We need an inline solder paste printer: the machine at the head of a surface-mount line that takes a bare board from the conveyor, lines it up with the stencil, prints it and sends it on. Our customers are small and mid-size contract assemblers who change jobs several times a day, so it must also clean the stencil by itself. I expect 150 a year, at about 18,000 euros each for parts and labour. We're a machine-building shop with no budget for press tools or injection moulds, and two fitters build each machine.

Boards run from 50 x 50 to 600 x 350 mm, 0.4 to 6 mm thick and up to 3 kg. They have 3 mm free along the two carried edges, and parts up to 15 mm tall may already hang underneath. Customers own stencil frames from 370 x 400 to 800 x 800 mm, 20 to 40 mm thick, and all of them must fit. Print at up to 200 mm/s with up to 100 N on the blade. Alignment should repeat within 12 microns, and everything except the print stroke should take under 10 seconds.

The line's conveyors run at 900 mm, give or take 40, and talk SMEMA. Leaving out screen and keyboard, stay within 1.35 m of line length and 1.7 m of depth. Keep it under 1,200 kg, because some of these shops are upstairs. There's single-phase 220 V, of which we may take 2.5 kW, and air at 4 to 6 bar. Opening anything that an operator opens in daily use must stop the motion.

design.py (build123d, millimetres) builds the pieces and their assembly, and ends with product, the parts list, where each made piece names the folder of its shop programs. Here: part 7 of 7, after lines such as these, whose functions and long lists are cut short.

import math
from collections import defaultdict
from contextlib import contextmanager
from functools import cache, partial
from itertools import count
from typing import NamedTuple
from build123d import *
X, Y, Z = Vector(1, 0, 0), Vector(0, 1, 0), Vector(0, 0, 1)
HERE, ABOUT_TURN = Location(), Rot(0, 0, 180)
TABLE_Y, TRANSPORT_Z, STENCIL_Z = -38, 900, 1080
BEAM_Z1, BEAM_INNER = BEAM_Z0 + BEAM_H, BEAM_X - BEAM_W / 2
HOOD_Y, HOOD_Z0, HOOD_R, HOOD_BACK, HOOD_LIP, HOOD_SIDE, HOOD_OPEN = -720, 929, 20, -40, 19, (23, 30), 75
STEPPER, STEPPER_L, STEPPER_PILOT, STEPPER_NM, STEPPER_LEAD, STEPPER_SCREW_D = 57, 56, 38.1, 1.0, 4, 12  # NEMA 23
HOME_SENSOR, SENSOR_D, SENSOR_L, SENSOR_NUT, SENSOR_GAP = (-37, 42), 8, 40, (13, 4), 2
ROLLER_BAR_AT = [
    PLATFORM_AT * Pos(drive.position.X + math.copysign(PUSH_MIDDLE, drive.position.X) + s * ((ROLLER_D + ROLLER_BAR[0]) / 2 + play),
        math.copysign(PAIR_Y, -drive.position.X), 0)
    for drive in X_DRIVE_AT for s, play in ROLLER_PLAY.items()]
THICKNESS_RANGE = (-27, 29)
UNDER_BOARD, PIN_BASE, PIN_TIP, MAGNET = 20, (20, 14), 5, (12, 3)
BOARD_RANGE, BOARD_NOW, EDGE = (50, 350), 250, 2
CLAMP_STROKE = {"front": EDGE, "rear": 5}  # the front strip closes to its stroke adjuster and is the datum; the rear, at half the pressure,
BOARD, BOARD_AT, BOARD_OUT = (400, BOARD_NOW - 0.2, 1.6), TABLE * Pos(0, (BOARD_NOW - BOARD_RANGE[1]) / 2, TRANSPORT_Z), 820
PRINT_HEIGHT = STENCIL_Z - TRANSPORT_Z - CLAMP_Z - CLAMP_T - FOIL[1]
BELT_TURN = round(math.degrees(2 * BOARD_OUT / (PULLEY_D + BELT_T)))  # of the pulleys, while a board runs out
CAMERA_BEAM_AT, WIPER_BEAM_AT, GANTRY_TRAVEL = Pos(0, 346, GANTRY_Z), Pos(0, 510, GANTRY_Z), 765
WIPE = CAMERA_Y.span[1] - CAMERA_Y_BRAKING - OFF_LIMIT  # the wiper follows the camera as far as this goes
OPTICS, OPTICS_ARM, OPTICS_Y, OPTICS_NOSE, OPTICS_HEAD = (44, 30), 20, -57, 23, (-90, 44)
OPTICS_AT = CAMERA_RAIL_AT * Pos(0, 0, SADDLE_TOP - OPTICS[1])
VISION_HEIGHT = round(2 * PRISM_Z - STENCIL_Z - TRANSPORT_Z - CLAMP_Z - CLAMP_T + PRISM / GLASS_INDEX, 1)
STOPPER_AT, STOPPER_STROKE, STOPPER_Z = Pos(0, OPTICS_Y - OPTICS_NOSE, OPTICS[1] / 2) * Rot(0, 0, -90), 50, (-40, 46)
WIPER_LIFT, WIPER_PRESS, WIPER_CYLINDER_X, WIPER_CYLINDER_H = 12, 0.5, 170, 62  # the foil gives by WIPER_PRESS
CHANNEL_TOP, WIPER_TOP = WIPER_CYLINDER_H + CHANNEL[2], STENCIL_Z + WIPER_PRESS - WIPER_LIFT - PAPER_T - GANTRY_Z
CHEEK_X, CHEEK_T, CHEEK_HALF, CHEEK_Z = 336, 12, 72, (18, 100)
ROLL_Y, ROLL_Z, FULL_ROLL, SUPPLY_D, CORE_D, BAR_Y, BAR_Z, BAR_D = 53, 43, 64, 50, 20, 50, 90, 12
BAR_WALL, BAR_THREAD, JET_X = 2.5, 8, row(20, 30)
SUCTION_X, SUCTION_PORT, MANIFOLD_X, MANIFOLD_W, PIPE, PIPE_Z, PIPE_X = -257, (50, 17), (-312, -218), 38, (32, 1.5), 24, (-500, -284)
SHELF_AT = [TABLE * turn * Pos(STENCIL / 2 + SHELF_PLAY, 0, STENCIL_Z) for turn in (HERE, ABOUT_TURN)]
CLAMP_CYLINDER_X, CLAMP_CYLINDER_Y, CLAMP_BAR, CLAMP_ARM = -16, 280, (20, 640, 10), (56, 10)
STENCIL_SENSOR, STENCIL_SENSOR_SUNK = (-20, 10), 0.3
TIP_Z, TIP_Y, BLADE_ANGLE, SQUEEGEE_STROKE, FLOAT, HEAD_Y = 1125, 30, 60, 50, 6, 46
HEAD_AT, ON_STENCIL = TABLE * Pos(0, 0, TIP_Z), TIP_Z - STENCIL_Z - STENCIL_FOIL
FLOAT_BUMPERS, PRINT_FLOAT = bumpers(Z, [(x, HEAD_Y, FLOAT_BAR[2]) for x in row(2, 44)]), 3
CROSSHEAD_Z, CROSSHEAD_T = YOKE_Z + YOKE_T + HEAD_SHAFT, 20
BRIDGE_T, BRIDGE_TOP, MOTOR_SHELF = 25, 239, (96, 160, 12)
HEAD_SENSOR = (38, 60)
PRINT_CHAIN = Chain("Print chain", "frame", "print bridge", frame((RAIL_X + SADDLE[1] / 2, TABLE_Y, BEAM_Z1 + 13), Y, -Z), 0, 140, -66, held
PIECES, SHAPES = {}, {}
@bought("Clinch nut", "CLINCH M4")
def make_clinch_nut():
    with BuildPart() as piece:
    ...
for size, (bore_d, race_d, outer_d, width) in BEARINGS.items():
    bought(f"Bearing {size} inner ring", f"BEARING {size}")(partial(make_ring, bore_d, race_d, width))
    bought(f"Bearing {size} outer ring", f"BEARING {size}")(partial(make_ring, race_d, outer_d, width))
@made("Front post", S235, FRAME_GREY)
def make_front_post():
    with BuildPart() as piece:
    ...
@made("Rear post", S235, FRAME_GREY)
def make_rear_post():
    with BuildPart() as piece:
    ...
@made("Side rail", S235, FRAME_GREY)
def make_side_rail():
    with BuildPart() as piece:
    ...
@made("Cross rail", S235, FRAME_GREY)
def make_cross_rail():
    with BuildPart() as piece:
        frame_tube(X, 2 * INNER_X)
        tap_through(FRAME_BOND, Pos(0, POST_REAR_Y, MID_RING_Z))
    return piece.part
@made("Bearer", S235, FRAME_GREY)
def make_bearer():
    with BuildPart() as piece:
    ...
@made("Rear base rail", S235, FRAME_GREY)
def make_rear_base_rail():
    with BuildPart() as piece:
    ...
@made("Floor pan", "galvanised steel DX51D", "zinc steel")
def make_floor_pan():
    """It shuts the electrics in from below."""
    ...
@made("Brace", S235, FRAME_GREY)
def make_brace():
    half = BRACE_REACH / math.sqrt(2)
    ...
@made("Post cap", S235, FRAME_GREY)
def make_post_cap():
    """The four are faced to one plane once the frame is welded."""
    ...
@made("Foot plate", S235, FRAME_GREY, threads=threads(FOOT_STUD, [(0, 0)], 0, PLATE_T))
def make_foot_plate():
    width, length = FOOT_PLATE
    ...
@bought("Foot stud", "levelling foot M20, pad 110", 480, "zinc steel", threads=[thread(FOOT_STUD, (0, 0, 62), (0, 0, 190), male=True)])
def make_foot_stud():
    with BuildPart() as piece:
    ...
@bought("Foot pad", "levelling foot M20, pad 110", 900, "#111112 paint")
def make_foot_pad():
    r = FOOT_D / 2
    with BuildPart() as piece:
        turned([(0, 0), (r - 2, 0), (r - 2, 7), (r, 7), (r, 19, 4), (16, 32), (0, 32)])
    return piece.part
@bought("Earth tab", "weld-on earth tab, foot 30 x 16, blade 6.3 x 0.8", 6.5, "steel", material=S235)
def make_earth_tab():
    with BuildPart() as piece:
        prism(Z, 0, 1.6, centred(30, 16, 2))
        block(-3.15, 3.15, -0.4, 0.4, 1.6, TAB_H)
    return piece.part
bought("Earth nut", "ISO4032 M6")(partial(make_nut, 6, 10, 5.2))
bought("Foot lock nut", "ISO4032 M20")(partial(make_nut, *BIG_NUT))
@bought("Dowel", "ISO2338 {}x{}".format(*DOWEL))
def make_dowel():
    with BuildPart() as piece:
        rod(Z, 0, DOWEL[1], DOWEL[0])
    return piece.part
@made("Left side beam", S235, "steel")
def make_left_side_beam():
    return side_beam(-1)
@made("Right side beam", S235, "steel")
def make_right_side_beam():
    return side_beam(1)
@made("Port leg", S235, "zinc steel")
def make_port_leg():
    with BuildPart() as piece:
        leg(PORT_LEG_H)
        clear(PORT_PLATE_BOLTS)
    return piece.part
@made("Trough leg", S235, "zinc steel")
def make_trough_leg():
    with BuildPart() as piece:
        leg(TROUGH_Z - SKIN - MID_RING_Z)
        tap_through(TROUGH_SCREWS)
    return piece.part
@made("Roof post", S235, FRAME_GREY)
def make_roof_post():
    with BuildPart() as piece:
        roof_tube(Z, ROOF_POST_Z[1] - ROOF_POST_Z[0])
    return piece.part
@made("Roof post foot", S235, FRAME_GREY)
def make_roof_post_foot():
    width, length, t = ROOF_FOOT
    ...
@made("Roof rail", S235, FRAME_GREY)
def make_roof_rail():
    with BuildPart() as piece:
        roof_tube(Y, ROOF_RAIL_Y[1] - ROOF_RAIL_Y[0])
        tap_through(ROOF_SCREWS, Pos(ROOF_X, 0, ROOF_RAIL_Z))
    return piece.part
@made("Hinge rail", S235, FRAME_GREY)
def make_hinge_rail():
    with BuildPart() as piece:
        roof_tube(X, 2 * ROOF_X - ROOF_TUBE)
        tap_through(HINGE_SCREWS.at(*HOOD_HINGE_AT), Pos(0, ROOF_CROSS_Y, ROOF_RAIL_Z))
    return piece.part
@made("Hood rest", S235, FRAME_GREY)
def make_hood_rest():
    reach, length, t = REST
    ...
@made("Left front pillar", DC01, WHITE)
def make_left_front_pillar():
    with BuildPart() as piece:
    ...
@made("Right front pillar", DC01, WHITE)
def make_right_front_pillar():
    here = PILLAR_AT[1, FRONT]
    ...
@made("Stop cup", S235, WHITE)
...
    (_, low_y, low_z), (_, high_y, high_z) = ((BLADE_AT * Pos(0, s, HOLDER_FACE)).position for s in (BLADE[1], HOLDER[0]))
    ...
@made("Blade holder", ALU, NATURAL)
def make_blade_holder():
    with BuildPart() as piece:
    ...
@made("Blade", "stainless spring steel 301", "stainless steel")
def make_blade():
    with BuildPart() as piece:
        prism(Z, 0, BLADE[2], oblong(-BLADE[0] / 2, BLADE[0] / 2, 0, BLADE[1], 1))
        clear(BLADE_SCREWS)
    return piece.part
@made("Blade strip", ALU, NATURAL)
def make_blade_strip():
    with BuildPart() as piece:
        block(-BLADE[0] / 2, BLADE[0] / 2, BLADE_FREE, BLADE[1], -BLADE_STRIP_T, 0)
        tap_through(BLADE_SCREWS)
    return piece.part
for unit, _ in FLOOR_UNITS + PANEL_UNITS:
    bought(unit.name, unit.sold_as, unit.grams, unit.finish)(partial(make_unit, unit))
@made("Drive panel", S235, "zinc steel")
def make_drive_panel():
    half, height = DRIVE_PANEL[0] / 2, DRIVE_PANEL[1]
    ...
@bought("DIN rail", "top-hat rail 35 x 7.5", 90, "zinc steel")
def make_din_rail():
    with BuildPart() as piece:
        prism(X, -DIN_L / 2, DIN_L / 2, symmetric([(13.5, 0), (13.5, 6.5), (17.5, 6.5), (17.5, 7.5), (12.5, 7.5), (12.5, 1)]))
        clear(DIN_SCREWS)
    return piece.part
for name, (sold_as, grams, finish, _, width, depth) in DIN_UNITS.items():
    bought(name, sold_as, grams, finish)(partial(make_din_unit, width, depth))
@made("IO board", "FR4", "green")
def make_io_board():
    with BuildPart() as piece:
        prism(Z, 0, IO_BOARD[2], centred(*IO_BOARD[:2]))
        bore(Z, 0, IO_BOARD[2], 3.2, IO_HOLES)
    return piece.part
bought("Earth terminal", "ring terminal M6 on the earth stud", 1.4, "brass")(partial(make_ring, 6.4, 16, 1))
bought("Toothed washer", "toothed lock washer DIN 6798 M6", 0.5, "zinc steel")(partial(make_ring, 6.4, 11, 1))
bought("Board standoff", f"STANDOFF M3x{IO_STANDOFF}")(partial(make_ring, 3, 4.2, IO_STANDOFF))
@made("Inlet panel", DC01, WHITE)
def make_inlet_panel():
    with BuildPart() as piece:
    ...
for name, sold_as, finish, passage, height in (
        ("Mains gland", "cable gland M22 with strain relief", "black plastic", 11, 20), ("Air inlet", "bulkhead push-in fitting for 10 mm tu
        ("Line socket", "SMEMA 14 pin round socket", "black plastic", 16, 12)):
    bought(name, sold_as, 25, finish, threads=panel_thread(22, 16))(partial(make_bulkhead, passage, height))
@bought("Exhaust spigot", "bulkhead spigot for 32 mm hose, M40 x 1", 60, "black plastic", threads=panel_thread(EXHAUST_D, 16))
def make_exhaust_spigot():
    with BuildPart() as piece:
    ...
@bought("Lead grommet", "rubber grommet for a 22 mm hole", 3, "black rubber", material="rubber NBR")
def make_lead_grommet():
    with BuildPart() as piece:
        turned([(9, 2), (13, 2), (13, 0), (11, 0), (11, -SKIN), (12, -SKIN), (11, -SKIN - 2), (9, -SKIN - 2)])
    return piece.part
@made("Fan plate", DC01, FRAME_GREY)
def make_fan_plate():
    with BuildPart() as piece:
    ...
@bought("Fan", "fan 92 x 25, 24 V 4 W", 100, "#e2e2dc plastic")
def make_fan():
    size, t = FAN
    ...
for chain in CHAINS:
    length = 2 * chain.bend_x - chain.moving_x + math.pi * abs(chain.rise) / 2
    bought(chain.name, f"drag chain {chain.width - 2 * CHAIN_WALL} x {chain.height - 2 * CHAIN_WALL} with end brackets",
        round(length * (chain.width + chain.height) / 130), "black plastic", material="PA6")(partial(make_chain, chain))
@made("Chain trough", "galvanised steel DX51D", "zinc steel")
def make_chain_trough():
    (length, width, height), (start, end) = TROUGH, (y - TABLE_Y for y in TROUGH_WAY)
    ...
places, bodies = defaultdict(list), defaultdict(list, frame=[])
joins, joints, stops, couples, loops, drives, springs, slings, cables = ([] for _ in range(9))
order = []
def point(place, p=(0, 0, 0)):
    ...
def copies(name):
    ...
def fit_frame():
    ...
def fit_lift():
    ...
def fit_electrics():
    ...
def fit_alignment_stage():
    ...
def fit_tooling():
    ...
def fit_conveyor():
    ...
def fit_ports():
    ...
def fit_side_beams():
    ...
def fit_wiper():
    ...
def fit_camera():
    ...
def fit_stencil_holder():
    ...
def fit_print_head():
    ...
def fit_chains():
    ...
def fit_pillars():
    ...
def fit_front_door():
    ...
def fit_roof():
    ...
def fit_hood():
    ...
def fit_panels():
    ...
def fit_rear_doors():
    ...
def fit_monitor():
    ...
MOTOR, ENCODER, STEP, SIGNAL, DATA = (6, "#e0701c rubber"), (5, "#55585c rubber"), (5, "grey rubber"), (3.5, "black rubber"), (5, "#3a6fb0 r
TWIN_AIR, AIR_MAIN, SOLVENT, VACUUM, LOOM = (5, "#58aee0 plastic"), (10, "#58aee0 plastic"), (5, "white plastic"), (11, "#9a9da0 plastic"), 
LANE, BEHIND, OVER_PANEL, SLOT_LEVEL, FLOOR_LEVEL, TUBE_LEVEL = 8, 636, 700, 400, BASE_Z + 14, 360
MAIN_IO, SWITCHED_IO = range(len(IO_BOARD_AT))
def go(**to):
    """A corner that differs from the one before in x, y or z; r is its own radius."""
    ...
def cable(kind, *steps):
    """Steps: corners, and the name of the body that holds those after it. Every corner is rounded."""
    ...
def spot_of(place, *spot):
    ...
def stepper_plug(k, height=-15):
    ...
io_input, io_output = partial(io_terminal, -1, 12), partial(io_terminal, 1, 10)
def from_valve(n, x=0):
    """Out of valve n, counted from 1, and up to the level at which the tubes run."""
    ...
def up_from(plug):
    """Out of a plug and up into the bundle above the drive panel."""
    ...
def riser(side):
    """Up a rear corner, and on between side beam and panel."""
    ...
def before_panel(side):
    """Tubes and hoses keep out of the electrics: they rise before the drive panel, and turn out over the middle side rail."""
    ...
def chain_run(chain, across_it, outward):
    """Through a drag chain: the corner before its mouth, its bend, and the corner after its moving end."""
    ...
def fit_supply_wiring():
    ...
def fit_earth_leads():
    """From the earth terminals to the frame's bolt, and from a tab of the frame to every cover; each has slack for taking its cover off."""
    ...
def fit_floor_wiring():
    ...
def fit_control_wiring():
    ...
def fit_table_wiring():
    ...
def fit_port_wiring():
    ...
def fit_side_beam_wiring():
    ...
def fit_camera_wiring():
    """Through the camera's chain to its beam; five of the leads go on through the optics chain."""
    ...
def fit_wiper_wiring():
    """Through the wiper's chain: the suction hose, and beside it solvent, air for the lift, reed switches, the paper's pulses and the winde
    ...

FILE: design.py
def fit_print_head_wiring():
    """Through the bridge's chain to both squeegee motors and their home sensors."""
    for k, place in enumerate((HEAD_AT, HEAD_AT * ABOUT_TURN)):
        sense = 1 - 2 * k
        motor = spot_of(place, sense * STEPPER / 2, HEAD_Y, BRIDGE_TOP + MOTOR_SHELF[2] + 44)
        sensor = spot_of(place, *HEAD_SENSOR, CROSSHEAD_Z + CROSSHEAD_T + SENSOR_GAP + SENSOR_L)
        for n, (kind, plug, tail) in enumerate((
                (STEP, stepper_plug(7 + k), (go(x=100, y=motor.Y, z=motor.Z), motor)),
                (SIGNAL, io_input(MAIN_IO, 9 + k), (go(x=100, y=sensor.Y + sense * 34, z=motor.Z), go(x=sensor.X), go(y=sensor.Y), sensor)))):
            start, *run = chain_run(PRINT_CHAIN, 7 * n - 3.5, 7 * k - 3.5)
            cable(kind, *up_from(plug), *riser(1), go(z=start["z"] + 90), go(y=480), go(x=start["x"] + 45, y=300, z=start["z"]), go(y=start["y"]), start, *run,
                go(z=1345 + LANE * n), go(x=400, y=TABLE_Y - 25 - LANE * k), go(x=200, z=HEAD_AT.position.Z + BRIDGE_TOP + LANE * n), *tail)


def fit_shelf_wiring():
    """The stencil clamps with their reed switches, and the stencil's sensor; a loop lets each shelf be moved."""

    def onto_shelf(side, n, shelf, z):
        return *riser(side), go(z=BEAM_Z1 + 90 + 6 * n), go(y=500), go(x=side * 480, y=340 + LANE * n), go(x=side * 428), go(z=z), shelf

    for k, (side, shelf, place) in enumerate(zip((1, -1), ("right shelf", "left shelf"), SHELF_AT)):
        air = *from_valve(3, 3 * side), *before_panel(side), go(x=side * 470, y=480, z=770)
        for n, (kind, source) in enumerate(((TWIN_AIR, air), (SIGNAL, up_from(io_input(SWITCHED_IO, 15 + 2 * k))))):
            rear, front = (spot_of(place, CLAMP_CYLINDER_X, side * end * CLAMP_CYLINDER_Y, sum(CLAMP_ARM) + 32 + LANE * n) for end in (1, -1))
            cable(kind, *source, *onto_shelf(side, n, shelf, 1130), go(x=rear.X), go(z=rear.Z), go(y=rear.Y + 18))
            cable(kind, shelf, rear - Y * 18, front + Y * 18)
    sensor = spot_of(SHELF_AT[0], SENSOR_L - 8, STENCIL_SENSOR[0], STENCIL_SENSOR[1] + SENSOR_D / 2)  # an angled plug
    cable(SIGNAL, *up_from(io_input(MAIN_IO, 19)), *onto_shelf(1, 2, "right shelf", sensor.Z + 18), go(x=sensor.X - 8, y=300), go(y=sensor.Y + 40),
        go(x=sensor.X, y=sensor.Y), sensor)


if __name__ == "__main__":
    fit_frame()
    fit_lift()
    fit_electrics()
    fit_alignment_stage()
    fit_tooling()
    fit_conveyor()
    fit_ports()
    fit_side_beams()
    fit_wiper()
    fit_camera()
    fit_stencil_holder()
    fit_print_head()
    fit_chains()
    fit_pillars()
    fit_front_door()
    fit_roof()
    fit_hood()
    fit_panels()
    fit_rear_doors()
    fit_monitor()
    fit_supply_wiring()
    fit_earth_leads()
    fit_floor_wiring()
    fit_control_wiring()
    fit_table_wiring()
    fit_port_wiring()
    fit_side_beam_wiring()
    fit_camera_wiring()
    fit_wiper_wiring()
    fit_print_head_wiring()
    fit_shelf_wiring()

    assembly = Compound(children=[
        *copies("Front post"),  # Front post
        *copies("Rear post"),  # Rear post
        *copies("Side rail"),  # Side rail
        *copies("Bearer"),  # Bearer
        *copies("Rear base rail"),  # Rear base rail
        *copies("Cross rail"),  # Cross rail
        *copies("Brace"),  # Brace
        *copies("Post cap"),  # Post cap
        *copies("Foot plate"),  # Foot plate
        *copies("Earth tab"),  # Earth tab
        *copies("Toothed washer"),  # Toothed washer
        *copies("Earth terminal"),  # Earth terminal
        *copies("Cap screw M6x12"),  # Cap screw M6x12
        *copies("Floor pan"),  # Floor pan
        *copies("Button screw M6x10"),  # Button screw M6x10
        *copies("Foot pad"),  # Foot pad
        *copies("Foot stud"),  # Foot stud
        *copies("Foot lock nut"),  # Foot lock nut
        *copies("Base plate"),  # Base plate
        *copies("Set screw M8x16"),  # Set screw M8x16
        *copies("Stop rod"),  # Stop rod
        *copies("Stop nut"),  # Stop nut
        *copies("Lift buffer"),  # Lift buffer
        *copies("Lift column"),  # Lift column
        *copies("Limit switch"),  # Limit switch
        *copies("Countersunk screw M3x10"),  # Countersunk screw M3x10
        *copies("Rail 25 x 420"),  # Rail 25 x 420
        *copies("Cap screw M6x25"),  # Cap screw M6x25
        *copies("Guide block 25"),  # Guide block 25
        *copies("Lift knee"),  # Lift knee
        *copies("Cap screw M6x30"),  # Cap screw M6x30
        *copies("Lift screw"),  # Lift screw
        *copies("Lift nut"),  # Lift nut
        *copies("Cap screw M6x20"),  # Cap screw M6x20
        *copies("Lift bearing plate"),  # Lift bearing plate
        *copies("Lift bearing"),  # Lift bearing
        *copies("Lift bearing sleeve"),  # Lift bearing sleeve
        *copies("Cap screw M12x40"),  # Cap screw M12x40
        *copies("Dowel"),  # Dowel
        *copies("Cap screw M8x30"),  # Cap screw M8x30
        *copies("Lift motor plate"),  # Lift motor plate
        *copies("Servo 750 W"),  # Servo 750 W
        *copies("Servo 750 W shaft"),  # Servo 750 W shaft
        *copies("Cap screw M6x16"),  # Cap screw M6x16
        *copies("Cap screw M8x25"),  # Cap screw M8x25
        *copies("Parallel key"),  # Parallel key
        *copies("Screw pulley"),  # Screw pulley
        *copies("Set screw M5x6"),  # Set screw M5x6
        *copies("Motor pulley"),  # Motor pulley
        *copies("Lift belt"),  # Lift belt
        *copies("Belt guard"),  # Belt guard
        *copies("Button screw M6x12"),  # Button screw M6x12
        *copies("Computer"),  # Computer
        *copies("Solvent tank"),  # Solvent tank
        *copies("Vacuum filter"),  # Vacuum filter
        *copies("Blower"),  # Blower
        *copies("Vacuum valve"),  # Vacuum valve
        *copies("Solvent pump"),  # Solvent pump
        *copies("Valve bank"),  # Valve bank
        *copies("Dump valve"),  # Dump valve
        *copies("Drive panel"),  # Drive panel
        *copies("Board standoff"),  # Board standoff
        *copies("Servo drive"),  # Servo drive
        *copies("Stepper driver"),  # Stepper driver
        *copies("Air regulator"),  # Air regulator
        *copies("Mains filter"),  # Mains filter
        *copies("Supply 48 V"),  # Supply 48 V
        *copies("Supply 24 V"),  # Supply 24 V
        *copies("Cap screw M4x8"),  # Cap screw M4x8
        *copies("DIN rail"),  # DIN rail
        *copies("Breaker"),  # Breaker
        *copies("Contactor"),  # Contactor
        *copies("Safety relay"),  # Safety relay
        *copies("Relay module"),  # Relay module
        *copies("Motor protector"),  # Motor protector
        *copies("Fuse row"),  # Fuse row
        *copies("Terminal block"),  # Terminal block
        *copies("Button screw M4x6"),  # Button screw M4x6
        *copies("Earth nut"),  # Earth nut
        *copies("IO board"),  # IO board
        *copies("Button screw M3x6"),  # Button screw M3x6
        *copies("Fan plate"),  # Fan plate
        *copies("Clinch nut"),  # Clinch nut
        *copies("Fan"),  # Fan
        *copies("Button screw M4x30"),  # Button screw M4x30
        *copies("Inlet panel"),  # Inlet panel
        *copies("Mains gland"),  # Mains gland
        *copies("Panel nut M22"),  # Panel nut M22
        *copies("Line socket"),  # Line socket
        *copies("Air inlet"),  # Air inlet
        *copies("Exhaust spigot"),  # Exhaust spigot
        *copies("Panel nut M40"),  # Panel nut M40
        *copies("Panel screw"),  # Panel screw
        *copies("Stage plate"),  # Stage plate
        *copies("Countersunk screw M8x30"),  # Countersunk screw M8x30
        *copies("Rail 15 x 130"),  # Rail 15 x 130
        *copies("Cap screw M4x20"),  # Cap screw M4x20
        *copies("Guide block 15"),  # Guide block 15
        *copies("Stepper"),  # Stepper
        *copies("Stepper screw 120"),  # Stepper screw 120
        *copies("Stepper nut"),  # Stepper nut
        *copies("Stepper plate"),  # Stepper plate
        *copies("Cap screw M4x12"),  # Cap screw M4x12
        *copies("Proximity sensor"),  # Proximity sensor
        *copies("Sensor nut"),  # Sensor nut
        *copies("Cross block"),  # Cross block
        *copies("Cap screw M4x16"),  # Cap screw M4x16
        *copies("Cap screw M5x20"),  # Cap screw M5x20
        *copies("Stop pin"),  # Stop pin
        *copies("Rail 12 x 100"),  # Rail 12 x 100
        *copies("Cap screw M3x8"),  # Cap screw M3x8
        *copies("Guide block 12"),  # Guide block 12
        *copies("Table pivot"),  # Table pivot
        *copies("Countersunk screw M3x6"),  # Countersunk screw M3x6
        *copies("Push block"),  # Push block
        *copies("Cam follower"),  # Cam follower
        *copies("Ball unit"),  # Ball unit
        *copies("Standing spring post"),  # Standing spring post
        *copies("Platform"),  # Platform
        *copies("Ball pad"),  # Ball pad
        *copies("Countersunk screw M4x16"),  # Countersunk screw M4x16
        *copies("Roller bar"),  # Roller bar
        *copies("Countersunk screw M5x25"),  # Countersunk screw M5x25
        *copies("Hanging spring post"),  # Hanging spring post
        *copies("Short ball bush"),  # Short ball bush
        *copies("Cap screw M4x14"),  # Cap screw M4x14
        *copies("Table stepper"),  # Table stepper
        *copies("Table stepper screw"),  # Table stepper screw
        *copies("Lead screw"),  # Lead screw
        *copies("Bearing 6000 outer ring"),  # Bearing 6000 outer ring
        *copies("Bearing 6000 inner ring"),  # Bearing 6000 inner ring
        *copies("Table pulley"),  # Table pulley
        *copies("Set screw M4x5"),  # Set screw M4x5
        *copies("Tension stud"),  # Tension stud
        *copies("Tension roller"),  # Tension roller
        *copies("Tension washer"),  # Tension washer
        *copies("Tension nut"),  # Tension nut
        *copies("Table belt"),  # Table belt
        *copies("Lead screw nut"),  # Lead screw nut
        *copies("Table stepper nut"),  # Table stepper nut
        *copies("Support plate"),  # Support plate
        *copies("Guide shaft 106"),  # Guide shaft 106
        *copies("Countersunk screw M6x20"),  # Countersunk screw M6x20
        *copies("Stop washer"),  # Stop washer
        *copies("Preload spring"),  # Preload spring
        *copies("Vacuum box"),  # Vacuum box
        *copies("Hose barb"),  # Hose barb
        *copies("Cap screw M5x16"),  # Cap screw M5x16
        *copies("Pin magnet"),  # Pin magnet
        *copies("Support pin"),  # Support pin
        *copies("Rail 15 x 370"),  # Rail 15 x 370
        *copies("Stepper screw 412"),  # Stepper screw 412
        *copies("End block"),  # End block
        *copies("Cap screw M6x50"),  # Cap screw M6x50
        *copies("Stand riser"),  # Stand riser
        *copies("Conveyor rail"),  # Conveyor rail
        *copies("Belt motor"),  # Belt motor
        *copies("Belt motor shaft"),  # Belt motor shaft
        *copies("Cap screw M3x12"),  # Cap screw M3x12
        *copies("Belt pulley"),  # Belt pulley
        *copies("Set screw M3x5"),  # Set screw M3x5
        *copies("Idler stud"),  # Idler stud
        *copies("Idler wheel"),  # Idler wheel
        *copies("Conveyor belt"),  # Conveyor belt
        *copies("Edge guide"),  # Edge guide
        *copies("Rail rib"),  # Rail rib
        *copies("Cap screw M5x40"),  # Cap screw M5x40
        *copies("Rail stand"),  # Rail stand
        *copies("Cap screw M5x25"),  # Cap screw M5x25
        *copies("Air slide"),  # Air slide
        *copies("Air slide table"),  # Air slide table
        *copies("Cap screw M4x40"),  # Cap screw M4x40
        *copies("Clamp strip"),  # Clamp strip
        *copies("Top clamp foil"),  # Top clamp foil
        *copies("Countersunk screw M4x12"),  # Countersunk screw M4x12
        *copies("Circuit board"),  # Circuit board
        *copies("Port plate"),  # Port plate
        *copies("Port leg"),  # Port leg
        *copies("Port stand"),  # Port stand
        *copies("Port rail"),  # Port rail
        *copies("Port belt"),  # Port belt
        *copies("Sensor spacer"),  # Sensor spacer
        *copies("Board sensor"),  # Board sensor
        *copies("Cap screw M3x25"),  # Cap screw M3x25
        *copies("Cap screw M8x16"),  # Cap screw M8x16
        *copies("Left side beam"),  # Left side beam
        *copies("Rail 20 x 1186"),  # Rail 20 x 1186
        *copies("Guide block 20"),  # Guide block 20
        *copies("Rail 20 x 620"),  # Rail 20 x 620
        *copies("Ball screw 835 lead 20"),  # Ball screw 835 lead 20
        *copies("Ball nut lead 20"),  # Ball nut lead 20
        *copies("Nut lug"),  # Nut lug
        *copies("Motor bracket"),  # Motor bracket
        *copies("Fixed bearing"),  # Fixed bearing
        *copies("Fixed bearing sleeve"),  # Fixed bearing sleeve
        *copies("Coupling"),  # Coupling
        *copies("Servo 200 W"),  # Servo 200 W
        *copies("Servo 200 W shaft"),  # Servo 200 W shaft
        *copies("Cap screw M3x10"),  # Cap screw M3x10
        *copies("Ball screw 510 lead 10"),  # Ball screw 510 lead 10
        *copies("Ball nut lead 10"),  # Ball nut lead 10
        *copies("Servo 400 W"),  # Servo 400 W
        *copies("Servo 400 W shaft"),  # Servo 400 W shaft
        *copies("Saddle"),  # Saddle
        *copies("Gantry hanger"),  # Gantry hanger
        *copies("Cap screw M10x80"),  # Cap screw M10x80
        *copies("Right side beam"),  # Right side beam
        *copies("Wiper beam"),  # Wiper beam
        *copies("Wiper cylinder"),  # Wiper cylinder
        *copies("Wiper cylinder plate"),  # Wiper cylinder plate
        *copies("Vacuum channel"),  # Vacuum channel
        *copies("Suction manifold"),  # Suction manifold
        *copies("Chamber end"),  # Chamber end
        *copies("Wiper blade"),  # Wiper blade
        *copies("Button screw M4x10"),  # Button screw M4x10
        *copies("Drive cheek"),  # Drive cheek
        *copies("Bearing 608 outer ring"),  # Bearing 608 outer ring
        *copies("Bearing 608 inner ring"),  # Bearing 608 inner ring
        *copies("Roll chuck"),  # Roll chuck
        *copies("Drive pin"),  # Drive pin
        *copies("Supply roll"),  # Supply roll
        *copies("Take up roll"),  # Take up roll
        *copies("Tail cheek"),  # Tail cheek
        *copies("Roll plunger"),  # Roll plunger
        *copies("Plunger spring"),  # Plunger spring
        *copies("Cap screw M6x35"),  # Cap screw M6x35
        *copies("Solvent bar"),  # Solvent bar
        *copies("Paper guide bar"),  # Paper guide bar
        *copies("Set screw M4x8"),  # Set screw M4x8
        *copies("Solvent fitting"),  # Solvent fitting
        *copies("Solvent plug"),  # Solvent plug
        *copies("Roll brake"),  # Roll brake
        *copies("Roll brake hub"),  # Roll brake hub
        *copies("Cap screw M4x30"),  # Cap screw M4x30
        *copies("Set screw M4x4"),  # Set screw M4x4
        *copies("Paper winder"),  # Paper winder
        *copies("Paper winder hub"),  # Paper winder hub
        *copies("Paper web"),  # Paper web
        *copies("Suction pipe"),  # Suction pipe
        *copies("Hose elbow"),  # Hose elbow
        *copies("Camera beam"),  # Camera beam
        *copies("Rail 20 x 800"),  # Rail 20 x 800
        *copies("Ball screw 690 lead 20"),  # Ball screw 690 lead 20
        *copies("Optics housing"),  # Optics housing
        *copies("Return mirror"),  # Return mirror
        *copies("Prism"),  # Prism
        *copies("Camera"),  # Camera
        *copies("Set screw M5x12"),  # Set screw M5x12
        *copies("Ring light"),  # Ring light
        *copies("Stopper cylinder"),  # Stopper cylinder
        *copies("Stopper rod"),  # Stopper rod
        *copies("Cap screw M4x25"),  # Cap screw M4x25
        *copies("Cap screw M3x16"),  # Cap screw M3x16
        *copies("Optics chain"),  # Optics chain
        *copies("Button screw M4x8"),  # Button screw M4x8
        *copies("Cross bar"),  # Cross bar
        *copies("Shelf hanger"),  # Shelf hanger
        *copies("Stencil shelf"),  # Stencil shelf
        *copies("Stencil stop"),  # Stencil stop
        *copies("Stop knob"),  # Stop knob
        *copies("Stencil sensor"),  # Stencil sensor
        *copies("Clamp bracket"),  # Clamp bracket
        *copies("Clamp cylinder"),  # Clamp cylinder
        *copies("Clamp rod"),  # Clamp rod
        *copies("Cap screw M4x60"),  # Cap screw M4x60
        *copies("Stencil clamp bar"),  # Stencil clamp bar
        *copies("Countersunk screw M5x16"),  # Countersunk screw M5x16
        *copies("Cap screw M6x45"),  # Cap screw M6x45
        *copies("Clamp lever"),  # Clamp lever
        *copies("Print bridge"),  # Print bridge
        *copies("Bush block"),  # Bush block
        *copies("Ball bush"),  # Ball bush
        *copies("Cap screw M4x10"),  # Cap screw M4x10
        *copies("Yoke"),  # Yoke
        *copies("Guide shaft 107"),  # Guide shaft 107
        *copies("Float bar"),  # Float bar
        *copies("Float shaft"),  # Float shaft
        *copies("Bumper"),  # Bumper
        *copies("Float spring"),  # Float spring
        *copies("Float pin"),  # Float pin
        *copies("Balance spring"),  # Balance spring
        *copies("Balance pin"),  # Balance pin
        *copies("Crosshead"),  # Crosshead
        *copies("Blade strip"),  # Blade strip
        *copies("Blade"),  # Blade
        *copies("Blade holder"),  # Blade holder
        *copies("Button screw M4x14"),  # Button screw M4x14
        *copies("Rocker"),  # Rocker
        *copies("Squeegee knob"),  # Squeegee knob
        *copies("Motor shelf"),  # Motor shelf
        *copies("Stencil"),  # Stencil
        *copies("Chain trough"),  # Chain trough
        *copies("Trough leg"),  # Trough leg
        *copies("Button screw M5x10"),  # Button screw M5x10
        *copies("Wiper chain"),  # Wiper chain
        *copies("Button screw M4x25"),  # Button screw M4x25
        *copies("Camera chain"),  # Camera chain
        *copies("Print chain"),  # Print chain
        *copies("Apron"),  # Apron
        *copies("Drip tray"),  # Drip tray
        *copies("Left front pillar"),  # Left front pillar
        *copies("Panel strip"),  # Panel strip
        *copies("Stop cup"),  # Stop cup
        *copies("Stop legend"),  # Stop legend
        *copies("Stop button"),  # Stop button
        *copies("Gauge"),  # Gauge
        *copies("Gauge dial"),  # Gauge dial
        *copies("Right front pillar"),  # Right front pillar
        *copies("Arm mount"),  # Arm mount
        *copies("Mount doubler"),  # Mount doubler
        *copies("Cap screw M5x14"),  # Cap screw M5x14
        *copies("Keyboard plate"),  # Keyboard plate
        *copies("Keyboard holder"),  # Keyboard holder
        *copies("Cap screw M5x8"),  # Cap screw M5x8
        *copies("Button surround"),  # Button surround
        *copies("Push button"),  # Push button
        *copies("Wrist strap socket"),  # Wrist strap socket
        *copies("Panel nut M12"),  # Panel nut M12
        *copies("Isolator plate"),  # Isolator plate
        *copies("Isolator"),  # Isolator
        *copies("Lead grommet"),  # Lead grommet
        *copies("Door catch"),  # Door catch
        *copies("Door switch"),  # Door switch
        *copies("Left rear pillar"),  # Left rear pillar
        *copies("Right rear pillar"),  # Right rear pillar
        *copies("Front door"),  # Front door
        *copies("Hinge weld leaf"),  # Hinge weld leaf
        *copies("Hinge leaf"),  # Hinge leaf
        *copies("Hinge rail"),  # Hinge rail
        *copies("Roof rail"),  # Roof rail
        *copies("Hood rest"),  # Hood rest
        *copies("Roof post"),  # Roof post
        *copies("Roof post foot"),  # Roof post foot
        *copies("Cap screw M8x20"),  # Cap screw M8x20
        *copies("Hood switch"),  # Hood switch
        *copies("Roof"),  # Roof
        *copies("Lamp cap"),  # Lamp cap
        *copies("Lamp red tier"),  # Lamp red tier
        *copies("Lamp amber tier"),  # Lamp amber tier
        *copies("Lamp green tier"),  # Lamp green tier
        *copies("Lamp stem"),  # Lamp stem
        *copies("Strut rod"),  # Strut rod
        *copies("Strut barrel"),  # Strut barrel
        *copies("Strut pin"),  # Strut pin
        *copies("Hood shell"),  # Hood shell
        *copies("Hood stiffener"),  # Hood stiffener
        *copies("Hood cheek"),  # Hood cheek
        *copies("Strut lug"),  # Strut lug
        *copies("Window"),  # Window
        *copies("Handle"),  # Handle
        *copies("Button screw M5x12"),  # Button screw M5x12
        *copies("Left lower panel"),  # Left lower panel
        *copies("Left upper panel"),  # Left upper panel
        *copies("Guard standoff"),  # Guard standoff
        *copies("Slot guard"),  # Slot guard
        *copies("Button screw M4x12"),  # Button screw M4x12
        *copies("Right lower panel"),  # Right lower panel
        *copies("Right upper panel"),  # Right upper panel
        *copies("Lower rear door"),  # Lower rear door
        *copies("Upper rear door"),  # Upper rear door
        *copies("Bow handle"),  # Bow handle
        *copies("Arm stop pin"),  # Arm stop pin
        *copies("Friction washer"),  # Friction washer
        *copies("Monitor arm"),  # Monitor arm
        *copies("Arm pivot"),  # Arm pivot
        *copies("Monitor stand"),  # Monitor stand
        *copies("Cap screw M5x30"),  # Cap screw M5x30
        *copies("Monitor"),  # Monitor
        *copies("Monitor screen"),  # Monitor screen
        *copies("Keyboard"),  # Keyboard
    ])

    product = {
        "name": "Inline solder paste stencil printer",
        "yearly": 150,

        "pieces": {name: PIECES[name] for name in places},
        "bodies": bodies,
        "joins": joins,
        "joints": joints,
        "stops": stops,
        "loops": loops,
        "couples": couples,
        "springs": springs,
        "slings": slings,
        "drives": drives,
        "tolerances": {
            "together": [["Base plate", "Lift column"], ["Stage plate", "Lift knee"], ["Left side beam", "Post cap"], ["Right side beam", "Post cap"]],
        },
        "tools": [
            {"on": "Support plate-1", "at": [0, TABLE_Y, TRANSPORT_Z], "payload_kg": 3},
            {"on": "Blade-2", "at": point(HEAD_AT, (0, -TIP_Y, 0)), "payload_kg": 10},
            {"on": "Optics housing-1", "at": point(OPTICS_AT, (0, OPTICS_Y, OPTICS[1] / 2)), "payload_kg": 0},
        ],
        # Rails
        #   220 V, 16 A: mains gland, terminal block, isolator, breaker, mains filter. Fuse 1 feeds the 24 V supply, fuse 2 the computer and the monitor.
        #   220 V through both contactors in series: fuse 3 feeds five servo drives of 13 A peak, fuse 4 the 48 V supply, and the motor protector the blower.
        #   48 V, 21 A from its supply, in three branches of 10 A: fuse 5 stepper drivers 1 to 4, fuse 6 drivers 5 to 9, fuse 7 drivers 10 to 13; 4.2 A a phase.
        #   24 V, 10 A from its supply: the first IO board (3 A fuse on it), and through fuse 8 the safety relay, the lift brake and two fans.
        #   24 V through the safety relay: the second IO board (3 A fuse on it) and the dump valve.
        #   Earth: from the terminal block to the drive panel's stud and to the frame's bolt, and from the frame to each cover.
        #   Air, 4 to 6 bar: inlet, regulator with gauge, dump valve, valve bank. Valves 1 to 6: board stopper, wiper lift, stencil clamps, front clamp,
        #     rear clamp (at half pressure), and the pilot of the vacuum valve, which turns the blower from the table to the wiper.
        #   Suction, bore 32: wiper, vacuum valve, filter, blower, exhaust spigot.
        #   A pair of air tubes, or the cores that go to one unit, are drawn as one cable
        # Drivers, and the ways of their cables
        #   Servo drives 1 to 5, each with a motor cable, an encoder cable and a lead to its two limit switches: camera y (right rear corner),
        #     camera x (camera chain), print stroke (left riser), lift (base plate), wiper travel (left side rail).
        #     Drive 4 releases the lift brake through the relay module, which also starts the blower.
        #   Stepper drivers 1 to 7 (hanging loops): front pusher, rear pusher, table y, rail width (two motors in series), board thickness, front and rear belt;
        #     8, 9 (print chain): rear and front squeegee; 10, 11 (side rails): left and right port width; 12, 13: the two belts of each port, in series.
        #   The computer commands the drives over one bus, from drive to drive. It powers the camera over its cable, through both of its chains.
        # First IO board
        #   Inputs 1 to 3: home sensors of the table; 4, 5: rail width; 6: thickness; 7, 8: port widths; 9, 10: squeegees; 11 to 13: push buttons;
        #     14: safety relay; 15: air pressure; 16: solvent level; 17, 18: line sockets; 19: stencil sensor; 20: motor protector.
        #   Outputs 9 to 11: lamp; 13, 14: upper and lower ring light (optics chain); 15: button lamps;
        #     8, 16: one line socket each, for SMEMA's "machine ready" upstream and "board available" downstream.
        # Second IO board
        #   Inputs 1, 2: board sensors of the ports; 3 to 6: board sensors and reed switches of the stopper (optics chain); reed switches 7 to 10:
        #     board clamps, 11 to 14: wiper lift, 15 to 18: stencil clamps; 19: pulses of the paper roll (wiper chain).
        #   Outputs 1 to 6: valves; 7: solvent pump; 8: blower relay; 12: paper winder (wiper chain).
        # Stop circuit: the stop button and the switches of hood, front door and rear door feed the safety relay, which reads back both contactors.
        #   It drops the contactors, takes the servo drives' torque off, sets the lift brake, vents the air and cuts the second IO board.
        "cables": cables,
        "order": order,
        "show": [
            {"move": {"hood": HOOD_OPEN}, "seconds": 0.5},
            {"move": {"camera y": 309, "camera x": -206}, "seconds": 0.4},
            {"move": {"board stopper": STOPPER_STROKE, "board thickness": UNDER_BOARD}, "seconds": 0.2},
            {"move": {"board stopper": 0}, "seconds": 0.1},
            {"move": {"front clamp": EDGE, "rear clamp": EDGE, "lift": VISION_HEIGHT}, "seconds": 0.2},
            {"move": {"camera y": 476, "camera x": 180}, "seconds": 0.4},
            {"move": {"camera y": 0, "camera x": 0, "table x": 8, "table y": 10, "table turn": 1, "print stroke": -90}, "seconds": 0.5},
            {"move": {"lift": PRINT_HEIGHT, "rear squeegee": ON_STENCIL + PRINT_FLOAT, "rear squeegee float": PRINT_FLOAT}, "seconds": 0.7},
            {"move": {"print stroke": 210}, "seconds": 0.9, "steady": True},
            {"move": {"lift": VISION_HEIGHT, "rear squeegee": 0, "rear squeegee float": 0, "front squeegee": ON_STENCIL, "table x": 0, "table y": 0,
                "table turn": 0}, "seconds": 0.6},
            {"move": {"lift": 0, "board thickness": 0, "front clamp": 0, "rear clamp": 0, "camera y": 330, "wiper travel": -330}, "seconds": 0.4},
            {"move": {"wiper lift": WIPER_LIFT - WIPER_PRESS, "paper feed": 90, "supply spindle": 80}, "seconds": 0.2},
            {"move": {"camera y": WIPE, "wiper travel": -WIPE, "paper feed": 360, "supply spindle": 320}, "seconds": 0.6},
            {"move": {"wiper lift": 0, "board": BOARD_OUT, **{f"{port}{rail} belt": -BELT_TURN for port in ("", "left port ", "right port ") for rail in CLAMP_STROKE}},
                "seconds": 0.6},
            {"move": {"board thickness": THICKNESS_RANGE[0], "front squeegee": 0}, "seconds": 0.2},
            {"move": {"rail width": -120, "left port width": -120, "right port width": -120}, "seconds": 0.3},
        ],
        "spec": {
            "grams": 1000000,
            "volts": 220,
            "watts": 2500,
            "mates": [["Monitor stand-1", "VESA 100"]],
            "flows": [
                {"of": "alcohol", "bar": 1, "in": point(WIPER_BEAM_AT, (-CHEEK_X, BAR_Y, BAR_Z)), "out": point(WIPER_BEAM_AT, (JET_X[0], BAR_Y, BAR_Z)), "bore": 1},
                # The blower sucks, so this pressure lies below the room's
                {"of": "air", "bar": 0.11, "in": point(WIPER_BEAM_AT, (0, 0, CHANNEL_TOP - 12)), "out": point(WIPER_BEAM_AT, (PIPE_X[0] + 10, 0, PIPE_Z)), "bore": 15},
            ],
            "loads": [{"on": "Blade-1", "newtons": 100, "way": [0, 0, 1]}, {"on": "Support plate-1", "newtons": 130, "way": [0, 0, -1]}],
        },
    }
